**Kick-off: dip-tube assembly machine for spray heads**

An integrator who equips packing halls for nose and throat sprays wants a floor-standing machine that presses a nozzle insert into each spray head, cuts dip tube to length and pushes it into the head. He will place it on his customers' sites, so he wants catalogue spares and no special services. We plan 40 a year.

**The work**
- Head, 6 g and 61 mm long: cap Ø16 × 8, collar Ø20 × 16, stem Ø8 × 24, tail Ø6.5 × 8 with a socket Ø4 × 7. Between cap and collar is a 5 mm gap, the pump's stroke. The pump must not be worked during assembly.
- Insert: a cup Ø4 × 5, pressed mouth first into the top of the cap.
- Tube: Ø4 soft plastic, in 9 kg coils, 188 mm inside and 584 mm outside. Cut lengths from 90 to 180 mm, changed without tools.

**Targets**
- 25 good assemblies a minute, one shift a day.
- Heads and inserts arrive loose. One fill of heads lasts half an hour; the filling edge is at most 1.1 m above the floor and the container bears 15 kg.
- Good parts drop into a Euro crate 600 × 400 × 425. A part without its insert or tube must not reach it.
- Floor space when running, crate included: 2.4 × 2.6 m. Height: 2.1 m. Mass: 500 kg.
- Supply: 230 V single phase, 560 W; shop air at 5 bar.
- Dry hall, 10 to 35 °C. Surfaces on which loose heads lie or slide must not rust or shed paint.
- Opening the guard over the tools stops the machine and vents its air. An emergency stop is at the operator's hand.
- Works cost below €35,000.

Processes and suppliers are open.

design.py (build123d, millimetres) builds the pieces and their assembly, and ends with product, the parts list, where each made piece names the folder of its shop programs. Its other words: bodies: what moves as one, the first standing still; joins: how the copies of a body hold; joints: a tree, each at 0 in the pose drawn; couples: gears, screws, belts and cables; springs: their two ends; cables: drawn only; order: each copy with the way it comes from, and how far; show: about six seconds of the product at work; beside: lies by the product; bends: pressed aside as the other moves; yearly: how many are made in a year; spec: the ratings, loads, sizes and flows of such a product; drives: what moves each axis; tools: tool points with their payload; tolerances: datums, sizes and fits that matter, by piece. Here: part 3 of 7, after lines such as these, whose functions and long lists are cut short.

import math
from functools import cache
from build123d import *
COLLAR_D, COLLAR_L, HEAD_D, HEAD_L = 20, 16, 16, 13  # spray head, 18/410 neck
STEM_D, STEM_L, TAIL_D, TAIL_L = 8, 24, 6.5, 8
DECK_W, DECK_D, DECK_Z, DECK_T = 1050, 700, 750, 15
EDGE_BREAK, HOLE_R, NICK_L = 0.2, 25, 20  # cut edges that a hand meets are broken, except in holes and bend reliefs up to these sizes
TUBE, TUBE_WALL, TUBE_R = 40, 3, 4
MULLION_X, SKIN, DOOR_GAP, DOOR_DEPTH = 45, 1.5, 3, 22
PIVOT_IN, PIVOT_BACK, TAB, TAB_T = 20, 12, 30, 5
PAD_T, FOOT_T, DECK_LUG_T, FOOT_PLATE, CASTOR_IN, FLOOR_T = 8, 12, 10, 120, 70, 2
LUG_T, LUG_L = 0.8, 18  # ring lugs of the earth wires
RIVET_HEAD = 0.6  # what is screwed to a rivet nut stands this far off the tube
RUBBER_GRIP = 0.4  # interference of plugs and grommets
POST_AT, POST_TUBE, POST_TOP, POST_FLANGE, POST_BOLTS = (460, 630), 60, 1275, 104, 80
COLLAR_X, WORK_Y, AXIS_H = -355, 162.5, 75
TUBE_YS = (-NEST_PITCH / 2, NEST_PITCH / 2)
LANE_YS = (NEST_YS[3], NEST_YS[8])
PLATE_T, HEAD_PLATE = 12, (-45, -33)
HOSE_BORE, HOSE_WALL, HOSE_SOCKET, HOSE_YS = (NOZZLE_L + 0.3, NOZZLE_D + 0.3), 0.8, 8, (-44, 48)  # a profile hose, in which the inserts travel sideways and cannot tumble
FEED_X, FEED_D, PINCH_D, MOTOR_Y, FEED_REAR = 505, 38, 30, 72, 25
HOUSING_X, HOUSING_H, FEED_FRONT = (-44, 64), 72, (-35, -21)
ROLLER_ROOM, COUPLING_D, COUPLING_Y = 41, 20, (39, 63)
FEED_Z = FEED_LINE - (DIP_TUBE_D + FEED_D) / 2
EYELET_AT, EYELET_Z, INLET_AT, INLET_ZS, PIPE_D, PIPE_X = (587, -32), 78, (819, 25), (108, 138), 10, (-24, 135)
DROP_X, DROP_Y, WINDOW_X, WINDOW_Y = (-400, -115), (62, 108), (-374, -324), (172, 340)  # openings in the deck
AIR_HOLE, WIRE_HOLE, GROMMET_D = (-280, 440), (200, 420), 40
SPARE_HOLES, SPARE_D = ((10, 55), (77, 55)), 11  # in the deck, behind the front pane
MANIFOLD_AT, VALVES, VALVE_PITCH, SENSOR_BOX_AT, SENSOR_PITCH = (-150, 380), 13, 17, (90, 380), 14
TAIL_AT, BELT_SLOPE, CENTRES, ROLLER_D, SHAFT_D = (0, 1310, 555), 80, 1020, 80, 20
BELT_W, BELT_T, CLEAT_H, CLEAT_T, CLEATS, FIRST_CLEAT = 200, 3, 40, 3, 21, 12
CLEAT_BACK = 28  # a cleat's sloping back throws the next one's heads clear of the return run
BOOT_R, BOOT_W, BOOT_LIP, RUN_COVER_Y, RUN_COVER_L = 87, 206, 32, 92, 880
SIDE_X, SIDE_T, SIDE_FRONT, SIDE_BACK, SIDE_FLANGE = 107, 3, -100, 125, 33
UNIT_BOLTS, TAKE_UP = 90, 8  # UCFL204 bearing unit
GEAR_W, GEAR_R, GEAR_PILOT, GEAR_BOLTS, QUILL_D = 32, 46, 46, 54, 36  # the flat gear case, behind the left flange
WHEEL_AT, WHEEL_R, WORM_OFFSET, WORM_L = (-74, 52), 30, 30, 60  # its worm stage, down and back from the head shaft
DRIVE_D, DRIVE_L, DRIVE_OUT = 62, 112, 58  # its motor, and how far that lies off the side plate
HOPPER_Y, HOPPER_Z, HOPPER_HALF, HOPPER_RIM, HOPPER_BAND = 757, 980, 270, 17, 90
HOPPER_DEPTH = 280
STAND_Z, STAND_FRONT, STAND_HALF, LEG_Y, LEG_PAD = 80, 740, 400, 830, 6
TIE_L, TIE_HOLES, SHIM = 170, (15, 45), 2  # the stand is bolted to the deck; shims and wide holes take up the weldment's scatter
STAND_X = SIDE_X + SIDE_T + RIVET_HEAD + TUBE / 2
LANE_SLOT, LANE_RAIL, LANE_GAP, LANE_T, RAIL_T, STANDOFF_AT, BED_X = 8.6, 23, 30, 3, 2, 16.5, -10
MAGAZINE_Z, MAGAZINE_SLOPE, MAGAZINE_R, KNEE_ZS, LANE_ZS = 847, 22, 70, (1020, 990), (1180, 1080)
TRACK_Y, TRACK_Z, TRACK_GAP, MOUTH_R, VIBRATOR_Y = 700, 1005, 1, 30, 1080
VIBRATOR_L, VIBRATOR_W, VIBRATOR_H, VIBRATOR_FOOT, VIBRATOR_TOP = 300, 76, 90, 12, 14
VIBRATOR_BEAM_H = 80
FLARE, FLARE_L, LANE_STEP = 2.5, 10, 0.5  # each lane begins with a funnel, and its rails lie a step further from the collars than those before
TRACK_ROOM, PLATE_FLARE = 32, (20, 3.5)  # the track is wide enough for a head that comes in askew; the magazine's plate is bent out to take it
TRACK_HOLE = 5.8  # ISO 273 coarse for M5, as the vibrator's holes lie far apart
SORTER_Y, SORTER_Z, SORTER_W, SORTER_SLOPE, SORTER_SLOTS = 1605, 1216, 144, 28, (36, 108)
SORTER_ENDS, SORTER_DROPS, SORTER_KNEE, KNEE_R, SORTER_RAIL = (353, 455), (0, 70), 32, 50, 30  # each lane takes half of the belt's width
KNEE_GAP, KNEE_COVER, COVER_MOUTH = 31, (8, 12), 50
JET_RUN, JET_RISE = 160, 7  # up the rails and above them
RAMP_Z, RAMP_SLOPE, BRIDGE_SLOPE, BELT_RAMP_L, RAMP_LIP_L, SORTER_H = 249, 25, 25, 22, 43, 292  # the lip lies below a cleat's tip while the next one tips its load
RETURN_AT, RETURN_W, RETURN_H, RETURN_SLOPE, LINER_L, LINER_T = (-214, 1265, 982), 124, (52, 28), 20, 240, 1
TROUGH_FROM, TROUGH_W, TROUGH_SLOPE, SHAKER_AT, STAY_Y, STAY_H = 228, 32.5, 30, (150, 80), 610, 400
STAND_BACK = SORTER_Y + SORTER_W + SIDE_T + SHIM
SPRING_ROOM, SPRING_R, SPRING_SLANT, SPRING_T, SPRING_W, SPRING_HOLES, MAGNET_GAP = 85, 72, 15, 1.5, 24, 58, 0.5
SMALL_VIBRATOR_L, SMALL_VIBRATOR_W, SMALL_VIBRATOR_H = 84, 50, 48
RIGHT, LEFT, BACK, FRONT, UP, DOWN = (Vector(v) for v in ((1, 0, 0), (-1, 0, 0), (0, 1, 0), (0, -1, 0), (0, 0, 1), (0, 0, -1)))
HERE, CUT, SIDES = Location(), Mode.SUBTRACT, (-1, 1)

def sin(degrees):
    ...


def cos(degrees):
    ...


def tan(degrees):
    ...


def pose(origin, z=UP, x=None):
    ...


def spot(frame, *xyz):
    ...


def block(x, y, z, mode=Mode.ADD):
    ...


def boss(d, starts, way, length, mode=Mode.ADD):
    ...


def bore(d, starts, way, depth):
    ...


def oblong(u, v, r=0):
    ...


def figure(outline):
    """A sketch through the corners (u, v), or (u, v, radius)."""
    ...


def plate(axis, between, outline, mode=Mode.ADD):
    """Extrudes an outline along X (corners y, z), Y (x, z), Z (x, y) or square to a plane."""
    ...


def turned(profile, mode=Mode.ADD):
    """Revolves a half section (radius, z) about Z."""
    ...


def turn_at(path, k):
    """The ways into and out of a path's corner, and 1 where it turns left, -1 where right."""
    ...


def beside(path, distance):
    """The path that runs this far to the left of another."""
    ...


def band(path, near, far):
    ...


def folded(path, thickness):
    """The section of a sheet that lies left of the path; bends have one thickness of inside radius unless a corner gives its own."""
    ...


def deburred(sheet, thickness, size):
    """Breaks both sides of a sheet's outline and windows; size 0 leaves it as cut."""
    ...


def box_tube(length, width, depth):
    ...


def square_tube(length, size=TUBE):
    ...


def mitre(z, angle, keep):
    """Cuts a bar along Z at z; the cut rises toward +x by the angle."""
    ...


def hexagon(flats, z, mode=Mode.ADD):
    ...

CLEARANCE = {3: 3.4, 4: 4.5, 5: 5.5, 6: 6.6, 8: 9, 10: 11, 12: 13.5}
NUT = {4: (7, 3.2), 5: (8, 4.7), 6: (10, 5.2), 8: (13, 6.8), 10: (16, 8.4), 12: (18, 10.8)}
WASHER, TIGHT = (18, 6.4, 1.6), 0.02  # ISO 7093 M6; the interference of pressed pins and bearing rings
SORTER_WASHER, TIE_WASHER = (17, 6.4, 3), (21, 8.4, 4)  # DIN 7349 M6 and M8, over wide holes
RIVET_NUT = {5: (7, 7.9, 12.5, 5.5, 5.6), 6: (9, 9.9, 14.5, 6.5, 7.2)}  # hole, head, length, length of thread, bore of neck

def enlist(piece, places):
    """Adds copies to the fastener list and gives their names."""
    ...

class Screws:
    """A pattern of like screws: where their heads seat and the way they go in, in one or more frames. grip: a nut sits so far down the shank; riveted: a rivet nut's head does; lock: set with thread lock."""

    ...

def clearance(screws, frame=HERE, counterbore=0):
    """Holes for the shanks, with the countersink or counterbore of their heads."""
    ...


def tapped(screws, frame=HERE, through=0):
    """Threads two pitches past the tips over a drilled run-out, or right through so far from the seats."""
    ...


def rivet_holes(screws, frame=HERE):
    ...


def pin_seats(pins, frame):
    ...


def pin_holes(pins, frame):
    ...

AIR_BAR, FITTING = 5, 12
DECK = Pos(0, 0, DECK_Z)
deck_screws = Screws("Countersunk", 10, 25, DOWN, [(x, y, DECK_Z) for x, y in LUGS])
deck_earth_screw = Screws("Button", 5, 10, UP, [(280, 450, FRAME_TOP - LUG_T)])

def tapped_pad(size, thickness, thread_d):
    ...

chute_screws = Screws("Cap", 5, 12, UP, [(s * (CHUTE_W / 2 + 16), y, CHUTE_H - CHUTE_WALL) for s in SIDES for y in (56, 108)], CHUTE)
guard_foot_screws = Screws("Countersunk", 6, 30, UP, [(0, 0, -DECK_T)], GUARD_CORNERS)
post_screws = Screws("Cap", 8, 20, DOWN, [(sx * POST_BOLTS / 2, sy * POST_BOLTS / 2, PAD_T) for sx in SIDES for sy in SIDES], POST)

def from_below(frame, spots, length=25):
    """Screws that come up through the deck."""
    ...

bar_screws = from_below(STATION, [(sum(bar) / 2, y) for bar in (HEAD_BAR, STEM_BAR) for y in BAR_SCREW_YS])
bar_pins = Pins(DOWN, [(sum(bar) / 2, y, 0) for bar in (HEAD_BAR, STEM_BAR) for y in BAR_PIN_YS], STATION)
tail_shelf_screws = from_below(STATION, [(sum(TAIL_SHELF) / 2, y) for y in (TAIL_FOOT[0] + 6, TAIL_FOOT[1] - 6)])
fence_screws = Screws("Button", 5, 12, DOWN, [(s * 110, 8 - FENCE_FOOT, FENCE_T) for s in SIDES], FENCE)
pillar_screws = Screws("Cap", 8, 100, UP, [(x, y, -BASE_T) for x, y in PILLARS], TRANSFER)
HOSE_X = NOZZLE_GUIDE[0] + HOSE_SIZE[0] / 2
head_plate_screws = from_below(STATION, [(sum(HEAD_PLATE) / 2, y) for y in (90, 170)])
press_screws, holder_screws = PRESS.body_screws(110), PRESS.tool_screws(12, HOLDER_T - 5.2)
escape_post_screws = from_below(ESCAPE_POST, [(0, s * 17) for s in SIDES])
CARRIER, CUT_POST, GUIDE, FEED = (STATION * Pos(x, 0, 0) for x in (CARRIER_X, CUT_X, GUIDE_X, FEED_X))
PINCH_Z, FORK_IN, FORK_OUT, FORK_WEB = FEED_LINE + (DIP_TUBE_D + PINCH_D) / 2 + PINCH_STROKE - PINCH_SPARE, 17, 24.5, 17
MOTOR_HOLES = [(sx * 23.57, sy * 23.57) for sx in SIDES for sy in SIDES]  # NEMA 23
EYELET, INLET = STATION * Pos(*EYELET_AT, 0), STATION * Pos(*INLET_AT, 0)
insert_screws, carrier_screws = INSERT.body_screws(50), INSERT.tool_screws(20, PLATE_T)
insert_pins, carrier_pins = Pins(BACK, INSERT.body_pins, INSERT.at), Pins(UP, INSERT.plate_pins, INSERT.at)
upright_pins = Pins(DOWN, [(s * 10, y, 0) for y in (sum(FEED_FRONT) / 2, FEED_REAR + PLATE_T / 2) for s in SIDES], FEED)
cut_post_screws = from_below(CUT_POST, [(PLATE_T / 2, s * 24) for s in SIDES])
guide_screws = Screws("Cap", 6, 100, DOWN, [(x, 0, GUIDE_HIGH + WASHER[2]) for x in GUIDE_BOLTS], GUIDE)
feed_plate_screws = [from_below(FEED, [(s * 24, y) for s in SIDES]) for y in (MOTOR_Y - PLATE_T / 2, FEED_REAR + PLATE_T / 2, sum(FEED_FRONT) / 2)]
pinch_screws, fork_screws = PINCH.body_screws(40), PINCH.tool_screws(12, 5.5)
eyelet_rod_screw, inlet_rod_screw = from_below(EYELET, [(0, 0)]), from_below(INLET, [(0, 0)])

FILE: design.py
def make_roller_housing():
    """Shuts the feed roller in, and carries its front bearing; the tubes pass just above it."""
    with BuildPart() as housing:
        plate("Y", (FEED_FRONT[0], FEED_REAR - 3), [(HOUSING_X[0], 0), (HOUSING_X[1], 0), (HOUSING_X[1], HOUSING_H, 5), (HOUSING_X[0], HOUSING_H, 5)])
        block(ROLLER_ROOM, (FEED_FRONT[1], FEED_REAR), (0, HOUSING_H), CUT)
        bore(22, [(0, FEED_FRONT[1], FEED_Z)], FRONT, 10)  # sliding seat of a 608 bearing
        tapped(feed_plate_screws[2], FEED)
        pin_holes(upright_pins, FEED)
    return housing.part


def make_stepper_body():
    with BuildPart() as motor:
        block(56.4, 56.4, (-76, 0))
        chamfer(motor.edges().filter_by(Axis.Z), 4)
        for x, y in MOTOR_HOLES:
            block((0.79 * x, 1.3 * x), (0.79 * y, 1.3 * y), (-76, -5), CUT)
        boss(38.1, [(0, 0, 0)], UP, 1.6)
        bore(5.1, [(x, y, 0) for x, y in MOTOR_HOLES], DOWN, 5)
        bore(8.1, [(0, 0, 1.6)], DOWN, 30)
    return motor.part


def make_stepper_shaft():
    with BuildPart() as shaft:
        boss(8, [(0, 0, -28.3)], UP, 49.3)
        block((3.5, 4), 8, (6, 21), CUT)
    return shaft.part


def feed_roller_outline():
    """Radius and z from the motor's end: the journal that the coupling grips, the knurled barrel between its shoulders, and the front journal."""
    r, journal, end, front = FEED_D / 2, 8.006 / 2, 1.5 - sum(COUPLING_Y) / 2, -FEED_FRONT[1]  # k5
    return [(3.5, end), (journal, end + 0.5), (journal, -FEED_REAR), (5.5, -FEED_REAR), (5.5, -19), (r, -19), (r, 19), (5.5, 19), (5.5, front), (journal, front), (journal, front + 7.5), (3.5, front + 8)]


def make_feed_roller():
    outline = feed_roller_outline()
    with BuildPart() as roller:
        turned([(0, outline[0][1]), *outline, (0, outline[-1][1])])
    return roller.part


def make_feed_coupling():
    with BuildPart() as coupling:
        boss(COUPLING_D, [(0, 0, COUPLING_Y[0])], UP, COUPLING_Y[1] - COUPLING_Y[0])
        bore(8, [(0, 0, COUPLING_Y[0])], UP, COUPLING_Y[1] - COUPLING_Y[0])
        for s in SIDES:  # each hub is slit, and drawn shut by a screw of its own, which is left off
            block((0, COUPLING_D), 1, [sum(COUPLING_Y) / 2 + s * z for z in (4, 13)], CUT)
    return coupling.part


def make_pinch_fork():
    top = PINCH_Z + FORK_WEB + 10
    with BuildPart() as fork:
        block(36, 2 * FORK_OUT, (PINCH_Z - 9, top))
        block(36, 2 * FORK_IN, (PINCH_Z - 9, top - 10), CUT)
        bore(8 - TIGHT, [(0, -FORK_OUT, PINCH_Z)], BACK, 2 * FORK_OUT)
        clearance(fork_screws, FEED, 5)
    return fork.part


def make_eyelet_rod():
    with BuildPart() as rod:
        boss(12, [(0, 0, 0)], UP, 180)
        tapped(eyelet_rod_screw, EYELET)
    return rod.part


def make_eyelet_block():
    with BuildPart() as eyelet:
        block(20, (-15, 55), (EYELET_Z - 10, EYELET_Z + 10))
        bore(12.1, [(0, 0, 0)], UP, 100)
        bore(7, [(-10, y - EYELET_AT[1], EYELET_Z) for y in TUBE_YS], RIGHT, 20)
        bore(5, [(0, 0, EYELET_Z)], FRONT, 15)
    return eyelet.part


def make_inlet_rod():
    with BuildPart() as rod:
        boss(20, [(0, 0, 0)], UP, 158)
        tapped(inlet_rod_screw, INLET)
    return rod.part


def make_inlet_block():
    with BuildPart() as clamp:
        block(30, (-40, 20), (INLET_ZS[0] - 12, INLET_ZS[1] + 12))
        bore(20.1, [(0, 0, 0)], UP, 200)
        bore(PIPE_D + 0.1, [(-15, -INLET_AT[1], z) for z in INLET_ZS], RIGHT, 30)
        bore(5, [(0, 0, sum(INLET_ZS) / 2)], BACK, 20)
        bore(5, [(0, -INLET_AT[1], z) for z in INLET_ZS], FRONT, 20)
    return clamp.part


@cache
def make_guide_pipe():
    with BuildPart() as pipe:
        boss(PIPE_D, [(0, 0, 0)], UP, PIPE_X[1] - PIPE_X[0])
        Hole(PIPE_D / 2 - 1.5)
    return pipe.part


def make_inlet_mouth():
    starts = [(PIPE_X[1] - 20, -INLET_AT[1], z) for z in INLET_ZS]
    with BuildPart() as mouth:
        block((PIPE_X[1] - 20, PIPE_X[1] + 25), (-INLET_AT[1] - 13.5, -INLET_AT[1] + 13.5), (INLET_ZS[0] - 10, INLET_ZS[1] + 10))
        bore(PIPE_D - 3, starts, RIGHT, 45)
        bore(PIPE_D + 0.1, starts, RIGHT, 20.5)
        bore(4, [(x + 10, y, z) for x, y, z in starts], FRONT, 13.5)
    return mouth.part


# ---------------------------------------------------------------- valves, ducts and deck
MANIFOLD, SENSOR_BOX = Pos(*MANIFOLD_AT, DECK_Z), Pos(*SENSOR_BOX_AT, DECK_Z)
VALVE_XS = [(k - (VALVES - 1) / 2) * VALVE_PITCH for k in range(VALVES)]
SOCKET_XS = [(k - (VALVES - 1) / 2) * SENSOR_PITCH for k in range(VALVES)]
VALVE_PORTS, DUCT_W, DUCT_H, DUCT_PITCH, SIDE_DUCT_L, REAR_DUCT_L = (-16, 4), 25, 50, 12.5, 460, 310
SIDE_DUCT, REAR_DUCT = Pos(-493, 270, DECK_Z) * Rot(0, 0, 90), Pos(-10, 480, DECK_Z)
GROMMETS = [Pos(*at, DECK_Z) for at in (AIR_HOLE, WIRE_HOLE)]

manifold_screws = Screws("Cap", 5, 16, DOWN, [(s * (VALVE_XS[-1] + 18), 14 * s, 6) for s in SIDES], MANIFOLD)
sensor_box_screws = Screws("Cap", 5, 16, DOWN, [(s * (SOCKET_XS[-1] + 16), 0, 6) for s in SIDES], SENSOR_BOX)


def make_valve_manifold():
    with BuildPart() as manifold:
        block(2 * VALVE_XS[-1] + 50, 50, (0, 6))
        block(2 * VALVE_XS[-1] + 20, 50, (6, 26))
        for x in VALVE_XS:
            block((x - 7.5, x + 7.5), (-30, 50), (26, 52))
        boss(9, [(x, y, 52) for x in VALVE_XS for y in VALVE_PORTS], UP, FITTING)
        boss(14, [(-VALVE_XS[-1] - 10, 10, 17)], LEFT, 16)  # 8 mm supply
        clearance(manifold_screws, MANIFOLD)
    return manifold.part


def make_sensor_box():
    with BuildPart() as box:
        block(2 * SOCKET_XS[-1] + 44, 30, (0, 6))
        block(2 * SOCKET_XS[-1] + 18, 30, (6, 22))
        boss(9, [(x, y, 22) for x in SOCKET_XS for y in (-7, 7)], UP, 14)  # M8 plugs
        clearance(sensor_box_screws, SENSOR_BOX)
    return box.part


def make_duct(length):
    with BuildPart() as duct:
        block(length, DUCT_W, (0, DUCT_H))
        block(length, DUCT_W - 3, (1.5, DUCT_H - 1.5), CUT)
        with Locations((0, 0, DUCT_H / 2)), GridLocations(DUCT_PITCH, 0, int(length / DUCT_PITCH) - 1, 1):
            Box(5, DUCT_W, DUCT_H - 18, mode=CUT)
    return duct.part


@cache
def make_grommet(d=GROMMET_D, wall=DECK_T):
    r = (d + RUBBER_GRIP) / 2
    with BuildPart() as grommet:
        turned([(r - 2, 2), (r + 3, 2), (r + 3, 0), (r, 0), (r, -wall), (r - 2, -wall)])
    return grommet.part


def make_deck(edge=EDGE_BREAK):
    with BuildPart() as deck:
        plate("Z", (-DECK_T, 0), oblong(DECK_W, (0, DECK_D), 2))
        for x, y in ((DROP_X, DROP_Y), (WINDOW_X, WINDOW_Y)):
            plate("Z", (-DECK_T, 0), oblong(x, y, 3), CUT)
        bore(GROMMET_D, [(*at, 0) for at in (AIR_HOLE, WIRE_HOLE, POST_AT)], DOWN, DECK_T)
        bore(10, [(COLLAR_X + HOSE_X, WORK_Y + y, 0) for y in HOSE_YS], DOWN, DECK_T)
        bore(SPARE_D, [(*at, 0) for at in SPARE_HOLES], DOWN, DECK_T)
        for pins in (bar_pins, insert_pins, upright_pins):
            pin_seats(pins, DECK)
        for screws in (deck_screws, guard_foot_screws, bar_screws, tail_shelf_screws, stay_foot_screws, head_plate_screws, escape_post_screws, cut_post_screws, *feed_plate_screws, eyelet_rod_screw, inlet_rod_screw):
            clearance(screws, DECK)
        for screws in (chute_screws, fence_screws, post_screws, pillar_screws, press_screws, insert_screws, guide_screws, manifold_screws, sensor_box_screws, tie_screws, deck_earth_screw):
            tapped(screws, DECK, through=screws.length + DECK_T)
    return deburred(deck.part, DECK_T, edge)


# ---------------------------------------------------------------- elevator
ELEVATOR = Pos(*TAIL_AT) * Rot(BELT_SLOPE - 90, 0, 0)
AXLES = [ELEVATOR * pose((0, 0, z), RIGHT, UP) for z in (0, CENTRES)]  # tail, head
SIDE_OUT, BELT_R, BELT_L = SIDE_X + SIDE_T, ROLLER_D / 2 + BELT_T, 2 * CENTRES + math.pi * (ROLLER_D + BELT_T)
CLEAT_RUNS = [FIRST_CLEAT + k * BELT_L / CLEATS for k in range(CLEATS)]
BEARING_UNITS = [ELEVATOR * pose((s * SIDE_OUT, 0, z), RIGHT * s, UP) for s, z in ((-1, 0), (1, 0), (1, CENTRES))]  # the gear motor's hollow shaft carries the head's left end
BED_Z, BED_HOLES, POST_HOLES, POST_Y = (90, CENTRES - 90), (140, 510, 880), (150, 550), SIDE_BACK - TUBE / 2
HOPPER_HOLES, WING_HOLES, FLANGE_HOLE_X = (250, 370), (450, 600), SIDE_X + 20
GEARBOX = ELEVATOR * pose((-SIDE_OUT, 0, CENTRES), LEFT, UP)
DRIVE = pose((WHEEL_AT[0] - WORM_OFFSET, WHEEL_AT[1] - WORM_L / 2, DRIVE_OUT), FRONT, RIGHT)  # the motor's flange, on the gear case
KEY_SIZE, KEY_L = 6, 25  # DIN 6885
UNIT_L, INSERT_END, TAKE_UP_Z = 113, 33.3, 85
TAKE_UP_LUGS = [ELEVATOR * pose((s * (SIDE_OUT + 12), 0, TAKE_UP_Z), UP, RIGHT * s) for s in SIDES]
CABLE_CLIPS = [ELEVATOR * Pos(-SIDE_OUT - 7, 55, z) for z in (650, 400, 150, -100)]

TAKE_UP_BOLTS = [unit * Pos(s * UNIT_BOLTS / 2, 0, -SIDE_T) for unit in BEARING_UNITS[:2] for s in SIDES]  # their square necks run in the slots, so the nuts are worked from outside
take_up_nuts = enlist("Nut M10", [place * Pos(0, 0, SIDE_T + 12) for place in TAKE_UP_BOLTS])
unit_screws = Screws("Button", 10, 25, UP, [(s * UNIT_BOLTS / 2, 0, -SIDE_T) for s in SIDES], BEARING_UNITS[2:], grip=SIDE_T + 12)
grub_screws = Screws("Set", 6, 5, FRONT, [(0, SHAFT_D / 2 + 5, 29)], BEARING_UNITS, lock=True)
roller_screws = Screws("Set", 8, 20, LEFT, [(SHAFT_D / 2 + 20, 0, s * 60) for s in SIDES], AXLES, lock=True)
bed_screws = [Screws("Button", 6, 20, LEFT * s, [(s * SIDE_OUT, -19, z) for z in BED_HOLES], ELEVATOR, riveted=SIDE_T) for s in SIDES]
stand_screws = [Screws("Button", 6, 20, RIGHT * s, [(s * (SIDE_X - SKIN), POST_Y, z) for z in POST_HOLES], ELEVATOR, riveted=SKIN + SIDE_T) for s in SIDES]

run_cover_screws = [Screws("Button", 6, 12, RIGHT * s, [(s * (SIDE_X - SKIN), POST_Y, RUN_COVER_L - 60)], ELEVATOR, grip=SKIN + SIDE_T) for s in SIDES]
TAKE_UP_TOP = UNIT_L / 2 + 50 - TAKE_UP_Z
take_up_screws = Screws("Set", 8, 50, DOWN, [(-4, 0, TAKE_UP_TOP)], TAKE_UP_LUGS, grip=TAKE_UP_TOP - PAD_T - NUT[8][1])
GEAR_HOLES = [(su * GEAR_BOLTS / 2, sv * GEAR_BOLTS / 2) for su in SIDES for sv in SIDES]
gearbox_screws = Screws("Button", 6, 16, UP, [(u, v, -SIDE_T) for u, v in GEAR_HOLES], GEARBOX, lock=True)
shaft_end_screw = Screws("Button", 6, 16, DOWN, [(0, 0, GEAR_W + 2)], GEARBOX, lock=True)
hopper_screws = Screws("Button", 6, 12, BACK, [(s * FLANGE_HOLE_X, SIDE_FRONT - SKIN, z) for s in SIDES for z in HOPPER_HOLES], ELEVATOR, grip=SKIN + SIDE_T)
wing_screws = Screws("Button", 6, 12, BACK, [(s * FLANGE_HOLE_X, SIDE_FRONT - SKIN, z) for s in SIDES for z in WING_HOLES], ELEVATOR, grip=SKIN + SIDE_T)
elevator_earth_screw = Screws("Button", 5, 10, RIGHT, [(-SIDE_OUT - LUG_T, -50, -100)], ELEVATOR, grip=LUG_T + SIDE_T)


def elevator_side(s):
    low, top = -130, CENTRES + 20
    plate("Z", (low, top), folded([(s * SIDE_X, SIDE_FRONT + 20), (s * SIDE_X, SIDE_FRONT), (s * (SIDE_X + SIDE_FLANGE), SIDE_FRONT)][::s], SIDE_T))
    plate("X", (s * SIDE_X, s * SIDE_OUT), [(SIDE_FRONT + 20, low), (SIDE_BACK, low, 10), (SIDE_BACK, top, 10), (30, CENTRES + 140, 5), (SIDE_FRONT + 20, top)])
    for z, width, corner in ((0, SHAFT_D + 10, 14), *[(k * UNIT_BOLTS / 2, CLEARANCE[10], 1) for k in SIDES]):  # the tail bearing slides to tension the belt
        plate("X", (s * SIDE_X, s * SIDE_OUT), oblong(width, (z - width / 2 - TAKE_UP, z + width / 2 + TAKE_UP), corner), CUT)
    clearance(bed_screws[s > 0], ELEVATOR)
    clearance(stand_screws[s > 0], ELEVATOR)
    clearance(run_cover_screws[s > 0], ELEVATOR)
    clearance(hopper_screws, ELEVATOR)
    clearance(wing_screws, ELEVATOR)


def make_left_elevator_side(edge=EDGE_BREAK):
    with BuildPart() as side:
        elevator_side(-1)
        bore(GEAR_PILOT + 0.3, [(-SIDE_X, 0, CENTRES)], LEFT, SIDE_T)
        clearance(gearbox_screws, ELEVATOR)
        clearance(elevator_earth_screw, ELEVATOR)
    return deburred(side.part, SIDE_T, edge)


def make_right_elevator_side(edge=EDGE_BREAK):
    with BuildPart() as side:
        elevator_side(1)
        bore(SHAFT_D + 10, [(SIDE_X, 0, CENTRES)], RIGHT, SIDE_T)
        clearance(unit_screws, ELEVATOR)
    return deburred(side.part, SIDE_T, edge)


def make_belt_bed(edge=EDGE_BREAK):
    half = SIDE_X - RIVET_HEAD
    with BuildPart() as bed:
        plate("Z", BED_Z, folded([(-half, 0), (-half, 0.5 - ROLLER_D / 2), (half, 0.5 - ROLLER_D / 2), (half, 0)], SIDE_T))
        for screws in bed_screws:
            rivet_holes(screws, ELEVATOR)
    return deburred(bed.part, SIDE_T, edge)


def make_run_cover(edge=EDGE_BREAK):
    """Shuts the return run in from behind."""
    with BuildPart() as sheet:
        plate("Z", (0, RUN_COVER_L), folded([(-SIDE_X, SIDE_BACK - 3), (-SIDE_X, RUN_COVER_Y), (SIDE_X, RUN_COVER_Y), (SIDE_X, SIDE_BACK - 3)], SKIN))
        for screws in stand_screws + run_cover_screws:
            clearance(screws, ELEVATOR)
    return deburred(sheet.part, SKIN, edge)


@cache
def make_carriage_bolt():
    with BuildPart() as bolt:  # ISO 8678 M10
        turned([(0, -4.8), (6, -4), (11, -1), (11, 0), (5, 0), (5, 29.4), (4.4, 30), (0, 30)])
        plate("Z", (0, 2.8), oblong(10.4, 10.4, 1))
    return bolt.part


def roller_outline():
    half, r = BELT_W / 2, ROLLER_D / 2
    return [(r - 0.5, -half), (r, -half / 2), (r, half / 2), (r - 0.5, half)]  # crowned


@cache
def make_belt_roller():
    with BuildPart() as roller:
        turned([(SHAFT_D / 2, -BELT_W / 2), *roller_outline(), (SHAFT_D / 2, BELT_W / 2)])
        bore(8, [(0, 0, s * 60) for s in SIDES], RIGHT, ROLLER_D)
    return roller.part


def make_tail_shaft():
    with BuildPart() as shaft:
        boss(SHAFT_D, [(0, 0, -SIDE_OUT - 35)], UP, 2 * SIDE_OUT + 70)
    return shaft.part


def make_head_shaft():
    middle = -SIDE_OUT - GEAR_W / 2
    with BuildPart() as shaft:
        boss(SHAFT_D, [(0, 0, -SIDE_X)], UP, SIDE_X + SIDE_OUT + 35)
        boss(SHAFT_D - 0.02, [(0, 0, -SIDE_X)], DOWN, SIDE_T + GEAR_W)  # g6 in the gear's 20 H7 hollow shaft
        plate("X", (SHAFT_D / 2 - 3.5, SHAFT_D / 2), oblong(KEY_SIZE, (middle - KEY_L / 2, middle + KEY_L / 2), 2.9), CUT)
        tapped(shaft_end_screw, AXLES[1])
    return shaft.part


def make_key():
    middle = -SIDE_OUT - GEAR_W / 2
    with BuildPart() as key:
        plate("X", (SHAFT_D / 2 - 3.5, SHAFT_D / 2 + 2.5), oblong(KEY_SIZE, (middle - KEY_L / 2, middle + KEY_L / 2), 2.9))
    return key.part


def on_belt(run, rise=0):
    """y and z of a point so far round the belt from the tail shaft, and so far off its face."""
    half, run = divmod(run, BELT_L / 2)
    wrap = max(run - CENTRES, 0) / (BELT_L / 2 - CENTRES) * 180
    frame = Pos(0, 0, CENTRES / 2) * Rot(180 * half, 0, 0) * Pos(0, 0, min(run, CENTRES) - CENTRES / 2) * Rot(-wrap, 0, 0)
    _, y, z = spot(frame, 0, -BELT_R - rise, 0)
    return Vector(y, z)


def cleat_section(run):
    """A square face that carries the heads, and a back that slopes down to the belt."""
    root, tip = on_belt(run, -CLEAT_H / 4), on_belt(run, CLEAT_H)
    corners = [root, tip, tip + UP.cross(tip - root).normalized() * CLEAT_T, on_belt(run - CLEAT_BACK), on_belt(run - CLEAT_BACK, -CLEAT_H / 4)]
    return [(corner.X, corner.Y) for corner in corners]


def make_cleated_belt():
    # The lacing, whose pin is drawn to change the belt in place, is left off, and the hollow cleats are drawn solid
    with BuildPart() as belt:
        with BuildSketch(Plane.YZ):
            with Locations((0, CENTRES / 2)):
                SlotCenterToCenter(CENTRES, 2 * BELT_R, rotation=90)
            for run in CLEAT_RUNS:
                Polygon(*cleat_section(run), align=None)
            with Locations((0, CENTRES / 2)):
                SlotCenterToCenter(CENTRES, ROLLER_D, rotation=90, mode=CUT)
        extrude(amount=BELT_W / 2, both=True)
    return belt.part


@cache
def make_bearing_housing():
    with BuildPart() as housing:
        plate("Z", (0, 12), [(s * u, s * v, r) for s in SIDES for u, v, r in ((8, -30, 20), (UNIT_L / 2, -9, 6), (UNIT_L / 2, 9, 6), (8, 30, 20))])
        turned([(0, 12), (27, 12), (26, 25.5), (0, 25.5)])
        bore(28.3, [(0, 0, 0)], UP, 30)
        bore(12, [(s * UNIT_BOLTS / 2, 0, 0) for s in SIDES], UP, 12)
    return housing.part


@cache
def make_bearing_insert():
    with BuildPart() as ring:
        boss(28.2, [(0, 0, INSERT_END)], DOWN, 31)
        bore(SHAFT_D, [(0, 0, 0)], UP, 40)
        bore(6, [(0, 0, 29)], BACK, 20)
    return ring.part


@cache
def make_take_up_lug():
    with BuildPart() as lug:
        block(24, 30, (0, PAD_T))
        bore(8, [(-4, 0, 0)], UP, PAD_T)
    return lug.part


@cache
def make_cable_clip():
    with BuildPart() as clip:
        block((5, 7), 28, 28)
        block((-6, 5), 13, 10)
        Hole(4.1)
    return clip.part


def make_gear_motor():
    r, reach = DRIVE_D / 2, math.hypot(*WHEEL_AT)
    toward, spread = math.degrees(math.atan2(*WHEEL_AT[::-1])), math.degrees(math.acos((GEAR_R - WHEEL_R) / reach))
    flanks = [(u + radius * cos(toward + s * spread), v + radius * sin(toward + s * spread)) for s in SIDES for (u, v), radius in (((0, 0), GEAR_R), (WHEEL_AT, WHEEL_R))[::-s]]
    shell = [(0, -WORM_L), (r - 6, -WORM_L, 4), (r - 6, -6), (r, -6), (r, DRIVE_L - 14), (r - 0.6, DRIVE_L - 13), (r, DRIVE_L - 12), (r, DRIVE_L, 2),  # worm case, flange, motor and the seam of its end cap
             (r - 6, DRIVE_L), (r - 7, DRIVE_L - 5), (10, DRIVE_L - 5), (9, DRIVE_L - 1), (0, DRIVE_L - 1)]  # the cap's rim and bearing boss
    with BuildPart() as motor:
        plate("Z", (0, GEAR_W), flanks)
        boss(2 * GEAR_R, [(0, 0, 0)], UP, GEAR_W)
        boss(2 * WHEEL_R, [(*WHEEL_AT, 0)], UP, GEAR_W)
        boss(WORM_L - 14, [(*WHEEL_AT, GEAR_W)], UP, DRIVE_OUT + 16 - GEAR_W)  # worm wheel's case
        boss(GEAR_PILOT, [(0, 0, 0)], DOWN, SIDE_T - 0.5)
        revolve(DRIVE * (Plane.XZ * figure(shell)), Axis(DRIVE.position, FRONT))
        bore(QUILL_D + 0.1, [(0, 0, -SIDE_T)], UP, SIDE_T + GEAR_W)
        bore(6, [(u, v, 0) for u, v in GEAR_HOLES], UP, 16)
    return motor.part


def make_gear_output():
    with BuildPart() as quill:
        boss(QUILL_D, [(0, 0, 0)], UP, GEAR_W)
        Hole(SHAFT_D / 2)
        chamfer(quill.edges().filter_by(GeomType.CIRCLE).sort_by(SortBy.RADIUS)[:2], 1)
        block((0, SHAFT_D / 2 + 2.8), KEY_SIZE, (0, GEAR_W), CUT)
    return quill.part


# ---------------------------------------------------------------- hopper and stand
HOPPER = Pos(0, HOPPER_Y, HOPPER_Z)
HOPPER_WALL = ELEVATOR * pose((0, SIDE_FRONT, 0), FRONT, RIGHT)  # the front of the elevator's flanges
HOPPER_BACKS = [HOPPER_WALL, HOPPER_WALL * Pos(0, 0, SKIN) * Rot(0, 180, 0)]


def wall_run(z):
    """How far up the hopper's rear wall a height lies."""
    return (z - spot(HOPPER_WALL, 0, 0, SKIN).Z) / sin(BELT_SLOPE)


HOPPER_L = spot(HOPPER_WALL, 0, wall_run(HOPPER_Z - HOPPER_DEPTH), SKIN).Y - HOPPER_Y - 0.5
HOPPER_SLOPE = math.degrees(math.atan2(HOPPER_DEPTH - HOPPER_BAND, HOPPER_L))
HOPPER_FLOOR = HOPPER * Pos(0, 0, -HOPPER_BAND) * Rot(-HOPPER_SLOPE, 0, 0)  # y runs down the floor
FLOOR_L = HOPPER_L / cos(HOPPER_SLOPE)
LEG_RUN = (LEG_Y - HOPPER_Y) / cos(HOPPER_SLOPE) + (SKIN + LEG_PAD) * tan(HOPPER_SLOPE)
LEG_PADS = [HOPPER_FLOOR * Pos(s * STAND_X, LEG_RUN, -SKIN - LEG_PAD) for s in SIDES]
STAND_TOP = STAND_Z + TUBE
LEG_L = LEG_PADS[0].position.Z - STAND_TOP
STAND_RAILS = [pose((s * STAND_X, STAND_FRONT + TUBE, STAND_Z + TUBE / 2), BACK, RIGHT * s) for s in SIDES]
STAND_CROSSES = [pose((-STAND_HALF, y, STAND_Z + TUBE / 2), RIGHT, DOWN) for y in (STAND_FRONT + TUBE / 2, STAND_BACK + TUBE / 2)]
STAND_FEET = [Pos(s * (STAND_HALF - 30), cross.position.Y, 0) for cross in STAND_CROSSES for s in SIDES]
HOPPER_LEGS = [pose((s * STAND_X, LEG_Y, STAND_TOP), UP, FRONT) for s in SIDES]
POST_FOOT = (STAND_TOP - spot(ELEVATOR, 0, POST_Y, 0).Z) / sin(BELT_SLOPE)
ELEVATOR_POST_L = POST_HOLES[1] + 50 - POST_FOOT
ELEVATOR_POSTS = [ELEVATOR * pose((s * STAND_X, POST_Y, POST_FOOT), UP, BACK) for s in SIDES]
SORTER_POSTS = [Pos(s * STAND_X, STAND_BACK + TUBE / 2, STAND_TOP) for s in SIDES]
VIBRATOR = Pos(COLLAR_X - LANE_STEP - 6, VIBRATOR_Y, TRACK_Z - VIBRATOR_H)
VIBRATOR_SIZE, SMALL_VIBRATOR_SIZE = (VIBRATOR_L, VIBRATOR_W, VIBRATOR_H), (SMALL_VIBRATOR_L, SMALL_VIBRATOR_W, SMALL_VIBRATOR_H)
VIBRATOR_FEET, SMALL_VIBRATOR_FEET = [(x, s * (VIBRATOR_L / 2 + 12)) for x in (-28, 28) for s in SIDES], [(0, s * (SMALL_VIBRATOR_L / 2 + 12)) for s in SIDES]
VIBRATOR_TAPS, SMALL_VIBRATOR_TAPS = [(x, k * (VIBRATOR_L / 2 - 20)) for x in (-10, 10) for k in (-1, 0, 1)], [(9, s * (SMALL_VIBRATOR_L / 2 - 20)) for s in SIDES]
VIBRATOR_SEAT = VIBRATOR * Pos(0, 0, -SHIM)
SEAT_FOOT = VIBRATOR_SEAT.position.Z - PAD_T
VIBRATOR_BEAM = pose((VIBRATOR.position.X, STAND_FRONT + TUBE, SEAT_FOOT - VIBRATOR_BEAM_H / 2), BACK, RIGHT)  # from post to post
OUTRIGGER = pose((-STAND_X - TUBE / 2, STAND_BACK + TUBE / 2, SEAT_FOOT - TUBE / 2), LEFT, UP)  # ties the rear post to the sorter's
VIBRATOR_POSTS = [Pos(VIBRATOR.position.X, cross.position.Y, STAND_TOP) for cross in STAND_CROSSES]
TIES = [Pos(x, y - TIE_L, DECK_Z) for x, y in ((VIBRATOR.position.X + TUBE, STAND_FRONT + TUBE), (STAND_X, LEG_Y - TUBE / 2))]
OUTRIGGER_L, SORTER_POST_L, VIBRATOR_POST_L = OUTRIGGER.position.X - VIBRATOR.position.X - TUBE / 2, SORTER_Z + 40 - STAND_TOP, SEAT_FOOT + 10 - STAND_TOP
TUBE_PLUGS = ([cross * pose((0, 0, STAND_HALF * (1 + s)), UP * s, RIGHT) for cross in STAND_CROSSES for s in SIDES]
              + [post * Pos(0, 0, length) for posts, length in ((ELEVATOR_POSTS, ELEVATOR_POST_L), (SORTER_POSTS, SORTER_POST_L), (VIBRATOR_POSTS, VIBRATOR_POST_L)) for post in posts])

stand_foot_nuts = enlist("Nut M12", [foot * pose((0, 0, STAND_Z - FOOT_T), DOWN) for foot in STAND_FEET])
leg_screws = Screws("Button", 6, 10, DOWN, [(0, 0, LEG_PAD + SKIN)], LEG_PADS)
boot_screws = Screws("Button", 5, 10, DOWN, [(x, FLOOR_L - 18, SKIN) for x in (-70, 0, 70)], HOPPER_FLOOR, grip=2 * SKIN)
tie_screws = Screws("Cap", 8, 25, DOWN, [(0, y, PAD_T + TIE_WASHER[2]) for y in TIE_HOLES], TIES)
vibrator_screws = Screws("Cap", 6, 20, DOWN, [(x, y, VIBRATOR_FOOT) for x, y in VIBRATOR_FEET], VIBRATOR, lock=True)


def make_hopper_floor(edge=EDGE_BREAK):
    with BuildPart() as floor:
        plate("X", 2 * HOPPER_HALF, folded([(HOPPER_L, -HOPPER_DEPTH), (0, -HOPPER_BAND), (0, 0), (-HOPPER_RIM, 0)], SKIN))
        for s in SIDES:
            plate(Plane(HOPPER.inverse() * HOPPER_FLOOR), (-2 * SKIN, 1), [(s * HOPPER_HALF, 2), (s * SIDE_X, FLOOR_L), (s * SIDE_X, FLOOR_L + 1), (s * HOPPER_HALF, FLOOR_L + 1)], CUT)
        clearance(leg_screws, HOPPER)
        clearance(boot_screws, HOPPER)
    return deburred(floor.part, SKIN, edge)


def hopper_side(s):
    knee, toe = Vector(s * HOPPER_HALF, 0, -HOPPER_BAND), Vector(s * SIDE_X, 0, -HOPPER_DEPTH)
    plate("Y", (-SKIN, HOPPER_L + 60), folded([(s * (HOPPER_HALF + HOPPER_RIM), 0), (knee.X, 0), (knee.X, knee.Z), (toe.X, toe.Z)][::s], SKIN))
    cheek, slant = Plane(knee, BACK, BACK.cross((toe - knee).normalized())), (toe - knee).length
    plate(cheek, 4 * SKIN, [(-2, 1), (2, 1), (HOPPER_L - 8, slant * (1 - 8 / HOPPER_L)), (HOPPER_L - 8, slant + 1), (-2, slant + 1)], CUT)
    split(bisect_by=Plane(HOPPER.inverse() * HOPPER_WALL).offset(SKIN), keep=Keep.TOP)


def make_left_hopper_side(edge=EDGE_BREAK):
    with BuildPart() as side:
        hopper_side(-1)
    return deburred(side.part, SKIN, edge)


def make_right_hopper_side(edge=EDGE_BREAK):
    with BuildPart() as side:
        hopper_side(1)
    return deburred(side.part, SKIN, edge)


@cache
def make_hopper_back(edge=EDGE_BREAK):
    low, knee, top = (wall_run(HOPPER_Z - drop) for drop in (HOPPER_DEPTH, HOPPER_BAND, 0))
    with BuildPart() as wall:
        plate("Z", (0, SKIN), [(SIDE_X, low - 5), (HOPPER_HALF + 4, knee - 2), (HOPPER_HALF + 4, top), (SIDE_X, top)])
        clearance(hopper_screws, HOPPER_WALL)
    return deburred(wall.part, SKIN, edge)


def make_hopper_wing(edge=EDGE_BREAK):
    with BuildPart() as wing:
        plate("Z", (0, SKIN), [(SIDE_X, wall_run(HOPPER_Z + 1)), (250, wall_run(HOPPER_Z + 1)), (250, wall_run(1160), 30), (SIDE_X, wall_run(1230), 2)])
        clearance(wing_screws, HOPPER_WALL)
    return deburred(wing.part, SKIN, edge)


def make_boot(edge=EDGE_BREAK):
    """The hopper's bottom: it runs round the tail 4 from the cleats' tips, and there is always a cleat in it."""
    near, far = [(ELEVATOR.inverse() * HOPPER_FLOOR * Pos(0, y, 0)).position for y in (FLOOR_L - BOOT_LIP, FLOOR_L)]
    knee, rear, low = near + (far - near) * ((-BOOT_R - SKIN - near.Y) / (far.Y - near.Y)), RUN_COVER_Y + 2 * SKIN, -BOOT_R - TAKE_UP - SKIN
    with BuildPart() as boot:
        plate("X", BOOT_W, folded([(near.Y, near.Z), (knee.Y, knee.Z), (knee.Y, low, BOOT_R), (rear, low, BOOT_R), (rear, 20)], SKIN))
        clearance(boot_screws, ELEVATOR)
    return deburred(boot.part, SKIN, edge)


@cache
def make_stand_rail():
    with BuildPart() as rail:
        square_tube(STAND_BACK - STAND_FRONT - TUBE)
        bore(4.5, [(0, TUBE / 2, 400)], FRONT, TUBE_WALL)  # weld vent
    return rail.part


@cache
def make_stand_cross():
    with BuildPart() as rail:
        square_tube(2 * STAND_HALF)
        bore(CLEARANCE[12], [(-TUBE / 2, 0, z) for z in (30, 2 * STAND_HALF - 30)], RIGHT, TUBE)
    return rail.part


def make_foot_pad():
    return tapped_pad(TAB, FOOT_T, 12)


def make_leg_pad():
    return tapped_pad(TUBE + 6, LEG_PAD, 6)


@cache
def make_hopper_leg():
    with BuildPart() as leg:
        square_tube(LEG_L + TUBE)
        mitre(LEG_L, HOPPER_SLOPE, Keep.BOTTOM)
    return leg.part


@cache
def make_elevator_post():
    with BuildPart() as post:
        square_tube((-TUBE, ELEVATOR_POST_L))
        mitre(0, 90 - BELT_SLOPE, Keep.TOP)
        bore(RIVET_NUT[6][0], [(0, -TUBE / 2, z - POST_FOOT) for z in POST_HOLES], BACK, TUBE)  # through both walls: the post serves either side
    return post.part


@cache
def make_sorter_post():
    with BuildPart() as post:
        square_tube(SORTER_POST_L)
        clearance(sorter_screws, SORTER_POSTS[0], TUBE)  # the screws go in through the outer wall
    return post.part


def make_outrigger():
    with BuildPart() as rail:
        square_tube(OUTRIGGER_L)
        bore(4.5, [(-TUBE / 2, 0, OUTRIGGER_L / 2)], RIGHT, TUBE_WALL)  # weld vent
    return rail.part


@cache
def make_tube_plug():
    inside = TUBE - 2 * TUBE_WALL
    with BuildPart() as plug:
        plate("Z", (0, 4), oblong(TUBE, TUBE, TUBE_R))
        plate("Z", (-12, 0), oblong(inside - 1, inside - 1, 2))
        for z in (-10, -7, -4):  # ribs
            plate("Z", (z, z + 1), oblong(inside + RUBBER_GRIP, inside + RUBBER_GRIP, 2))
        block(inside - 5, inside - 5, (-12, 0), CUT)
    return plug.part


@cache
def make_vibrator_post():
    with BuildPart() as post:
        square_tube(VIBRATOR_POST_L)
    return post.part


def make_vibrator_beam():
    """Stands on edge, so that it does not ring with the vibrator."""
    with BuildPart() as beam:
        box_tube(STAND_BACK - STAND_FRONT - TUBE, TUBE, VIBRATOR_BEAM_H)
        bore(4.5, [(0, VIBRATOR_BEAM_H / 2, 200)], FRONT, TUBE_WALL)  # weld vent
    return beam.part


@cache
def make_stand_tie():
    with BuildPart() as tie:
        plate("Z", (0, PAD_T), [(-TUBE / 2, 0, 5), (TUBE / 2, 0, 5), (TUBE / 2, TIE_L), (-TUBE / 2, TIE_L)])
        bore(CLEARANCE[12], [(0, y, 0) for y in TIE_HOLES], UP, PAD_T)
    return tie.part


def make_vibrator_seat(edge=EDGE_BREAK):
    with BuildPart() as seat:
        plate("Z", (-PAD_T, 0), oblong(VIBRATOR_W + 4, VIBRATOR_L + 60, 5))
        tapped(vibrator_screws, VIBRATOR_SEAT, through=30)
    return deburred(seat.part, PAD_T, edge)


def make_vibrator_base(size, feet):
    length, width, height = size
    top = height - VIBRATOR_TOP - 0.05
    lean = (top - VIBRATOR_FOOT) * tan(SPRING_SLANT)

    def slanted(front, rear):
        return [(front, VIBRATOR_FOOT), (rear, VIBRATOR_FOOT), (rear + lean, top), (front + lean, top)]

    with BuildPart() as base:
        plate("Z", (0, VIBRATOR_FOOT), oblong(width, length + 44, 4))
        plate("X", width - 2, slanted(4 - length / 2, length / 2 - lean - 4))  # counterweight and coil, between side covers
        plate("X", width - 16, slanted(-length / 2, length / 2 - lean))  # a pack of leaf springs at each end
        bore(CLEARANCE[6], [(x, y, 0) for x, y in feet], UP, VIBRATOR_FOOT)
    return base.part


def make_vibrator_top(size, taps):
    length, width, height = size
    with BuildPart() as top:
        block(width - 6, length, (height - VIBRATOR_TOP, height))
        bore(5, [(x, y, height) for x, y in taps], DOWN, VIBRATOR_TOP)
    return top.part


# ---------------------------------------------------------------- sorter, track and magazine
SORTER_X, SORTER_WALL = COLLAR_X - 2 * LANE_STEP, 2
SORTER = Pos(SORTER_X, SORTER_Y, SORTER_Z)
RETURN = Pos(*RETURN_AT) * Rot(RETURN_SLOPE, 0, 0)
MAGAZINE = Pos(COLLAR_X, WORK_Y + LANE_YS[0], MAGAZINE_Z)
TRACK = Pos(COLLAR_X - LANE_STEP, TRACK_Y, TRACK_Z)
BACK_X, TRACK_BACK, PLATE_FOOT = (-LANE_GAP - LANE_T, -LANE_GAP), (-TRACK_ROOM - LANE_T, -TRACK_ROOM), 3
SORTER_LANES = [SORTER * Pos(0, y, -drop) for y, drop in zip(SORTER_SLOTS, SORTER_DROPS)]
SORTER_BEDS = [lane * Pos(0, 0, SORTER_KNEE) * Rot(0, -SORTER_SLOPE, 0) for lane in SORTER_LANES]  # x runs up the rails
TROUGH_LS = [round((end - 1) / cos(SORTER_SLOPE)) - TROUGH_FROM for end in SORTER_ENDS]
TROUGH_STRIPS = [[bed * Pos(TROUGH_FROM + length / 2, 0, 0) * Rot(0, 0, turn) * Pos(0, LANE_SLOT / 2 + SKIN, 0) * Rot(TROUGH_SLOPE, 0, 0) for turn in (0, 180)] for bed, length in zip(SORTER_BEDS, TROUGH_LS)]
RETURN_X = [RETURN_AT[0] - SORTER_X + s * RETURN_W / 2 for s in SIDES]
BAFFLE_X = (RETURN_X[0] - LANE_T, RETURN_X[0])
RAMP_X, DIVIDER_Y = (-SORTER_X - BOOT_W / 2, SORTER_ENDS[1] - 1), [(SORTER_W + s * SORTER_WALL) / 2 for s in SIDES]
BELT_RAMP = SORTER * Pos(0, -SORTER_WALL, RAMP_Z) * Rot(-RAMP_SLOPE, 0, 0)  # -y runs up it
BRIDGE = SORTER * Pos(0, 0, RAMP_Z) * Rot(-BRIDGE_SLOPE, 0, 0)
SHAKER = SORTER * pose((SHAKER_AT[0], SORTER_W + SIDE_T, SHAKER_AT[1]), BACK, RIGHT)
STAY = Pos(COLLAR_X, STAY_Y, DECK_Z)
SORTER_RAIL_PLACES = [[lane * Pos(0, s * (LANE_SLOT + SKIN) / 2, 0) for s in SIDES] for lane in SORTER_LANES]
SORTER_JETS = [bed * pose((JET_RUN, wall - y, JET_RISE), way, RIGHT) for bed, y, wall, way in zip(SORTER_BEDS, SORTER_SLOTS, (0, SORTER_W), (BACK, FRONT))]


def magazine_path(lane):
    y, knee, top = LANE_YS[lane] - LANE_YS[0], KNEE_ZS[lane] - MAGAZINE_Z, LANE_ZS[lane] - MAGAZINE_Z
    return [(y, 0), (y, knee, MAGAZINE_R), (y + (top - knee) / tan(MAGAZINE_SLOPE), top, MAGAZINE_R), (TRACK_Y - TRACK_GAP - MAGAZINE.position.Y, top)]


def track_path(lane):
    y, z = SORTER_Y + SORTER_SLOTS[lane] - TRACK_Y, LANE_ZS[lane] - TRACK_Z
    return [(0, z), (y, z, MOUTH_R), (y, SORTER_Z - SORTER_DROPS[lane] - TRACK_GAP - TRACK_Z)]


def lane_line(path, offset=0):
    corners = beside(path, offset)
    return FilletPolyline(*[(0, *corner[:2]) for corner in corners], radius=[corner[2] for corner in corners[1:-1]]).wire()


def standoffs(frame, path, side, count, first, last):
    line = lane_line(path, side * STANDOFF_AT)
    return [frame * pose(line.position_at(first + k * (line.length - first - last) / (count - 1), PositionMode.LENGTH), RIGHT) for k in range(count)]


MAGAZINE_LOWER, MAGAZINE_UPPER = (standoffs(MAGAZINE, magazine_path(0), s, 4, 50, 35) + standoffs(MAGAZINE, magazine_path(1), s, 3, 50, 35) for s in SIDES)
TRACK_LOWER, TRACK_UPPER = (standoffs(TRACK, track_path(0), s, 4, 20, 20) + standoffs(TRACK, track_path(1), s, 4, 20, 20) for s in SIDES)
SENSOR_SPOTS = [(path[-1][0] - 52, path[-1][1]) for path in map(magazine_path, (0, 1))] + [(path[0][0], 118) for path in map(magazine_path, (0, 1))]  # lanes full, lanes low
SENSOR_SEAT = LANE_T - 0.5
LANE_SENSORS = [MAGAZINE * pose((SENSOR_SEAT - LANE_GAP - LANE_T, y, z), LEFT) for y, z in SENSOR_SPOTS]

magazine_screws = Screws("Button", 5, 12, LEFT, [(-LANE_GAP, y, z) for y, z in ((40, 25), (85, 25), (62, 67))], MAGAZINE)
stay_screws = Screws("Button", 5, 12, LEFT, [(-LANE_GAP, 0, STAY_H - drop) for drop in (12, 35)], STAY)
stay_foot_screws = from_below(STAY, [(sum(HEAD_PLATE) / 2, s * 8) for s in SIDES])
magazine_rail_screws = Screws("Button", 4, 40, DOWN, [(0, 0, RAIL_T)], MAGAZINE_LOWER + MAGAZINE_UPPER, grip=RAIL_T - BACK_X[0], lock=True)
track_rail_screws = Screws("Button", 4, 45, DOWN, [(0, 0, RAIL_T)], TRACK_LOWER + TRACK_UPPER, grip=RAIL_T - TRACK_BACK[0], lock=True)
track_screws = Screws("Cap", 5, 12, DOWN, [(x, y, VIBRATOR_H + LANE_T) for x, y in VIBRATOR_TAPS], VIBRATOR, lock=True)
sorter_screws = Screws("Button", 6, 20, FRONT, [(s * STAND_X, STAND_BACK + TUBE_WALL, SORTER_Z + z) for s in SIDES for z in (-45, 5)], grip=TUBE_WALL + SHIM + SIDE_T + SORTER_WASHER[2], lock=True)
shaker_screws = Screws("Button", 5, 16, DOWN, [(s * 34, 0, 6) for s in SIDES], SHAKER, grip=6 + SIDE_T, lock=True)
jet_nuts = enlist("Nut M8", [jet * pose((0, 0, -wall), DOWN) for jet, wall in zip(SORTER_JETS, (SORTER_WALL, SIDE_T))])
ramp_screws = Screws("Button", 4, 8, FRONT, [(RAMP_X[0] + x, 0, RAMP_Z - 14) for x in (15, 65)], SORTER, lock=True)
sorter_cover_screws = Screws("Button", 4, 8, BACK, [(x, -SORTER_WALL - SKIN, z) for x, z in ((45, -6), (92, 16))], SORTER, grip=SKIN + SORTER_WALL)


def funnel(path, half):
    """Widens the end at which heads come in."""
    end, out = Vector(path[-1][:2]), turn_at(path, len(path) - 1)[0]
    corners = [end + out * along + UP.cross(out) * s * (half + FLARE * (1 + along / FLARE_L)) for s in SIDES for along in (1, -2 * FLARE_L)[::s]]
    plate("X", 2 * LANE_GAP, [(corner.X, corner.Y) for corner in corners], CUT)


def lane_rail(path, side, screws, frame):
    """Guides the stems."""
    plate("X", (0, RAIL_T), band(path, side * LANE_SLOT / 2, side * LANE_RAIL))
    funnel(path, LANE_SLOT / 2)
    clearance(screws, frame)


def lane_bed(path, screws, frame):
    """Carries the collars."""
    plate("X", (BED_X, BED_X + RAIL_T), band(path, (STEM_D - LANE_SLOT - COLLAR_D) / 2, -LANE_RAIL))
    funnel(path, (COLLAR_D + LANE_SLOT - STEM_D) / 2)
    clearance(screws, frame)


def make_magazine_bed(lane, edge=EDGE_BREAK):
    (y, _), *rest = magazine_path(lane)
    with BuildPart() as bed:
        lane_bed([(y, PLATE_FOOT), *rest], magazine_rail_screws, MAGAZINE)
    return deburred(bed.part, RAIL_T, edge)


def make_track_bed(lane, edge=EDGE_BREAK):
    with BuildPart() as bed:
        lane_bed(track_path(lane), track_rail_screws, TRACK)
    return deburred(bed.part, RAIL_T, edge)


def make_magazine_rail(lane, side, edge=EDGE_BREAK):
    with BuildPart() as rail:
        lane_rail(magazine_path(lane), side, magazine_rail_screws, MAGAZINE)
    return deburred(rail.part, RAIL_T, edge)


def make_track_rail(lane, side, edge=EDGE_BREAK):
    with BuildPart() as rail:
        lane_rail(track_path(lane), side, track_rail_screws, TRACK)
    return deburred(rail.part, RAIL_T, edge)


def make_magazine_plate(edge=EDGE_BREAK):
    upper, lower = beside(magazine_path(0), LANE_RAIL), beside(magazine_path(1), -LANE_RAIL)
    bend, top, low = upper[-1][0] - PLATE_FLARE[0], upper[-1][1], lower[-1][1]
    with BuildPart() as sheet:
        plate("X", BACK_X, [(upper[0][0], PLATE_FOOT), *upper[1:-1], (bend - 5, top), (bend - 5, low), *lower[-2:0:-1], (lower[0][0], PLATE_FOOT)])
        plate("Z", (low, top), folded([(-LANE_GAP, bend - 5), (-LANE_GAP, bend), (-LANE_GAP - PLATE_FLARE[1], bend + PLATE_FLARE[0])], LANE_T))
        clearance(magazine_rail_screws, MAGAZINE)
        clearance(stay_screws, MAGAZINE)
        bore(12.5, [(MAGAZINE.inverse() * place).position + RIGHT for place in LANE_SENSORS], LEFT, 10)
        clearance(magazine_screws, MAGAZINE)
    return deburred(sheet.part, LANE_T, edge)


def make_magazine_stay():
    with BuildPart() as stay:
        block(HEAD_PLATE, 30, (0, STAY_H))
        tapped(stay_foot_screws, STAY)
        tapped(stay_screws, STAY, through=20)
    return stay.part


def make_track_plate(edge=EDGE_BREAK):
    (first, top), (end, step) = track_path(0)[-1], track_path(1)[-1]
    low, middle = LANE_ZS[1] - TRACK_Z - LANE_RAIL, VIBRATOR_Y - TRACK_Y
    with BuildPart() as sheet:
        plate("X", TRACK_BACK, [(0, low), (end + LANE_RAIL, low, 20), (end + LANE_RAIL, step), (first + LANE_RAIL, step, 3), (first + LANE_RAIL, top), (first - 30, top), (first - 50, top - 13), (0, top - 13)])
        plate("X", TRACK_BACK, [(middle - VIBRATOR_L, low), (middle - VIBRATOR_L / 2, 20), (middle + VIBRATOR_L / 2, 20), (middle + 1.5 * VIBRATOR_L, low)])  # gussets under both overhangs
        plate("Y", [middle + s * VIBRATOR_L / 2 for s in SIDES], folded([(TRACK_BACK[0], low), (TRACK_BACK[0], 0, 1.5 * LANE_T), (18, 0)], LANE_T))
        for y in range(30, 900, 220):
            plate("X", TRACK_BACK, oblong((y, y + 190), (low + 2 * LANE_RAIL + 4, top - 17 - 2 * LANE_RAIL), 10), CUT)
        clearance(track_rail_screws, TRACK)
        with track_screws.seen_from(TRACK):
            bore(TRACK_HOLE, [(0, 0, 0)], DOWN, track_screws.length)
    return deburred(sheet.part, LANE_T, edge)


@cache
def make_lane_sensor():
    with BuildPart() as sensor:
        boss(12, [(0, 0, 0)], UP, 42)
        hexagon(17, (SENSOR_SEAT + NUT[12][1], SENSOR_SEAT + NUT[12][1] + 4))  # lock nut
    return sensor.part


def up_slope(run, rise):
    """x and z in a sorter lane of a point so far up its rails, and so far above them."""
    return run * cos(SORTER_SLOPE) - rise * sin(SORTER_SLOPE), SORTER_KNEE + run * sin(SORTER_SLOPE) + rise * cos(SORTER_SLOPE)


def rail_top(lane, x):
    return SORTER_KNEE - SORTER_DROPS[lane] + x * tan(SORTER_SLOPE)


@cache
def make_sorter_rail(lane, edge=EDGE_BREAK):
    """Heads tip in between two of these and hang by their collars. The edges are too narrow for any other to stay on them in the jet's blast."""
    end = SORTER_ENDS[lane]
    with BuildPart() as rail:
        plate("Y", SKIN, band([up_slope(2 * end, 0), (0, SORTER_KNEE, KNEE_R), (0, 0)], 0, SORTER_RAIL))
        block((end, 3 * end), SKIN, (0, 3 * end), CUT)
    return deburred(rail.part, SKIN, edge)


@cache
def make_knee_cover():
    """Keeps the heads on their rails round the knee."""
    path = [up_slope(2 * BAFFLE_X[0], 0), (0, SORTER_KNEE, KNEE_R), (0, 0)]
    with BuildPart() as arc:
        plate("Y", KNEE_COVER[0], band(path, -KNEE_GAP, -KNEE_GAP - KNEE_COVER[1]))
        block((BAFFLE_X[0], 3 * BAFFLE_X[0]), KNEE_COVER[0], (0, 3 * BAFFLE_X[0]), CUT)
        plate("Y", KNEE_COVER[0], [up_slope(COVER_MOUTH, KNEE_GAP - 0.5), up_slope(COVER_MOUTH + 65, KNEE_GAP + 6), up_slope(COVER_MOUTH + 65, KNEE_GAP - 0.5)], CUT)  # lead-in
    return arc.part


def make_sorter_front(edge=EDGE_BREAK):
    slide, end = RETURN_X, SORTER_ENDS[1] + LANE_T
    with BuildPart() as wall:
        plate("Y", (-SORTER_WALL, 0), [(BACK_X[0], 0), (36, 0), (36, -60, 4), (slide[0] - 14, -110, 4), (slide[0], -110), (slide[0], -40, 4), (slide[1], -40, 4), (slide[1], -110), (slide[1] + 12, -110, 4),
                                       (slide[1] + 12, 50, 6), (end, 170), (end, RAMP_Z), (RAMP_X[0], RAMP_Z), (RAMP_X[0], 205, 6), (BACK_X[0], 60)])
        clearance(sorter_cover_screws, SORTER)
        clearance(ramp_screws, SORTER)
        bore(CLEARANCE[8], [(SORTER.inverse() * SORTER_JETS[0]).position], FRONT, SORTER_WALL)
    return deburred(wall.part, SORTER_WALL, edge)


def make_belt_ramp():
    """Lies under the belt's head; its edge keeps a finger's width and more from the cleats, and the rubber lip spans the gap."""
    with BuildPart() as ramp:
        plate("X", RAMP_X, folded([(-SORTER_WALL, RAMP_Z - 22), (-SORTER_WALL, RAMP_Z), (-SORTER_WALL - BELT_RAMP_L * cos(RAMP_SLOPE), RAMP_Z + BELT_RAMP_L * sin(RAMP_SLOPE))], SORTER_WALL))
        tapped(ramp_screws, SORTER, through=10)
    return ramp.part


def make_ramp_lip():
    with BuildPart() as lip:
        plate("Z", (0, 2), oblong(RAMP_X, (-RAMP_LIP_L, 0), 2))
    return lip.part


def make_sorter_bridge():
    """Takes the right half of the belt's load across to the second lane."""
    with BuildPart() as bridge:
        block((SORTER_ENDS[0] + LANE_T, SORTER_ENDS[1]), (1, DIVIDER_Y[1] / cos(BRIDGE_SLOPE)), (-SKIN, 0))
    return bridge.part


def make_sorter_rib():
    with BuildPart() as rib:
        block((SORTER_ENDS[0], SORTER_ENDS[0] + LANE_T), (0, DIVIDER_Y[0]), (rail_top(0, SORTER_ENDS[0]) - 40, RAMP_Z))
    return rib.part

def make_sorter_divider(edge=EDGE_BREAK):
    start, rib, end = up_slope(TROUGH_FROM, 0)[0], SORTER_ENDS[0] + LANE_T, SORTER_ENDS[1]
    under = RAMP_Z - DIVIDER_Y[1] * tan(BRIDGE_SLOPE) - SKIN / cos(BRIDGE_SLOPE)
    with BuildPart() as wall:
        plate("Y", DIVIDER_Y, [(start, rail_top(1, start)), (end, rail_top(1, end)), (end, under), (rib, under), (rib, SORTER_H - 10, 4), (RAMP_X[0], RAMP_Z), (start, rail_top(0, start) + 50, 4)])
    return deburred(wall.part, SORTER_WALL, edge)
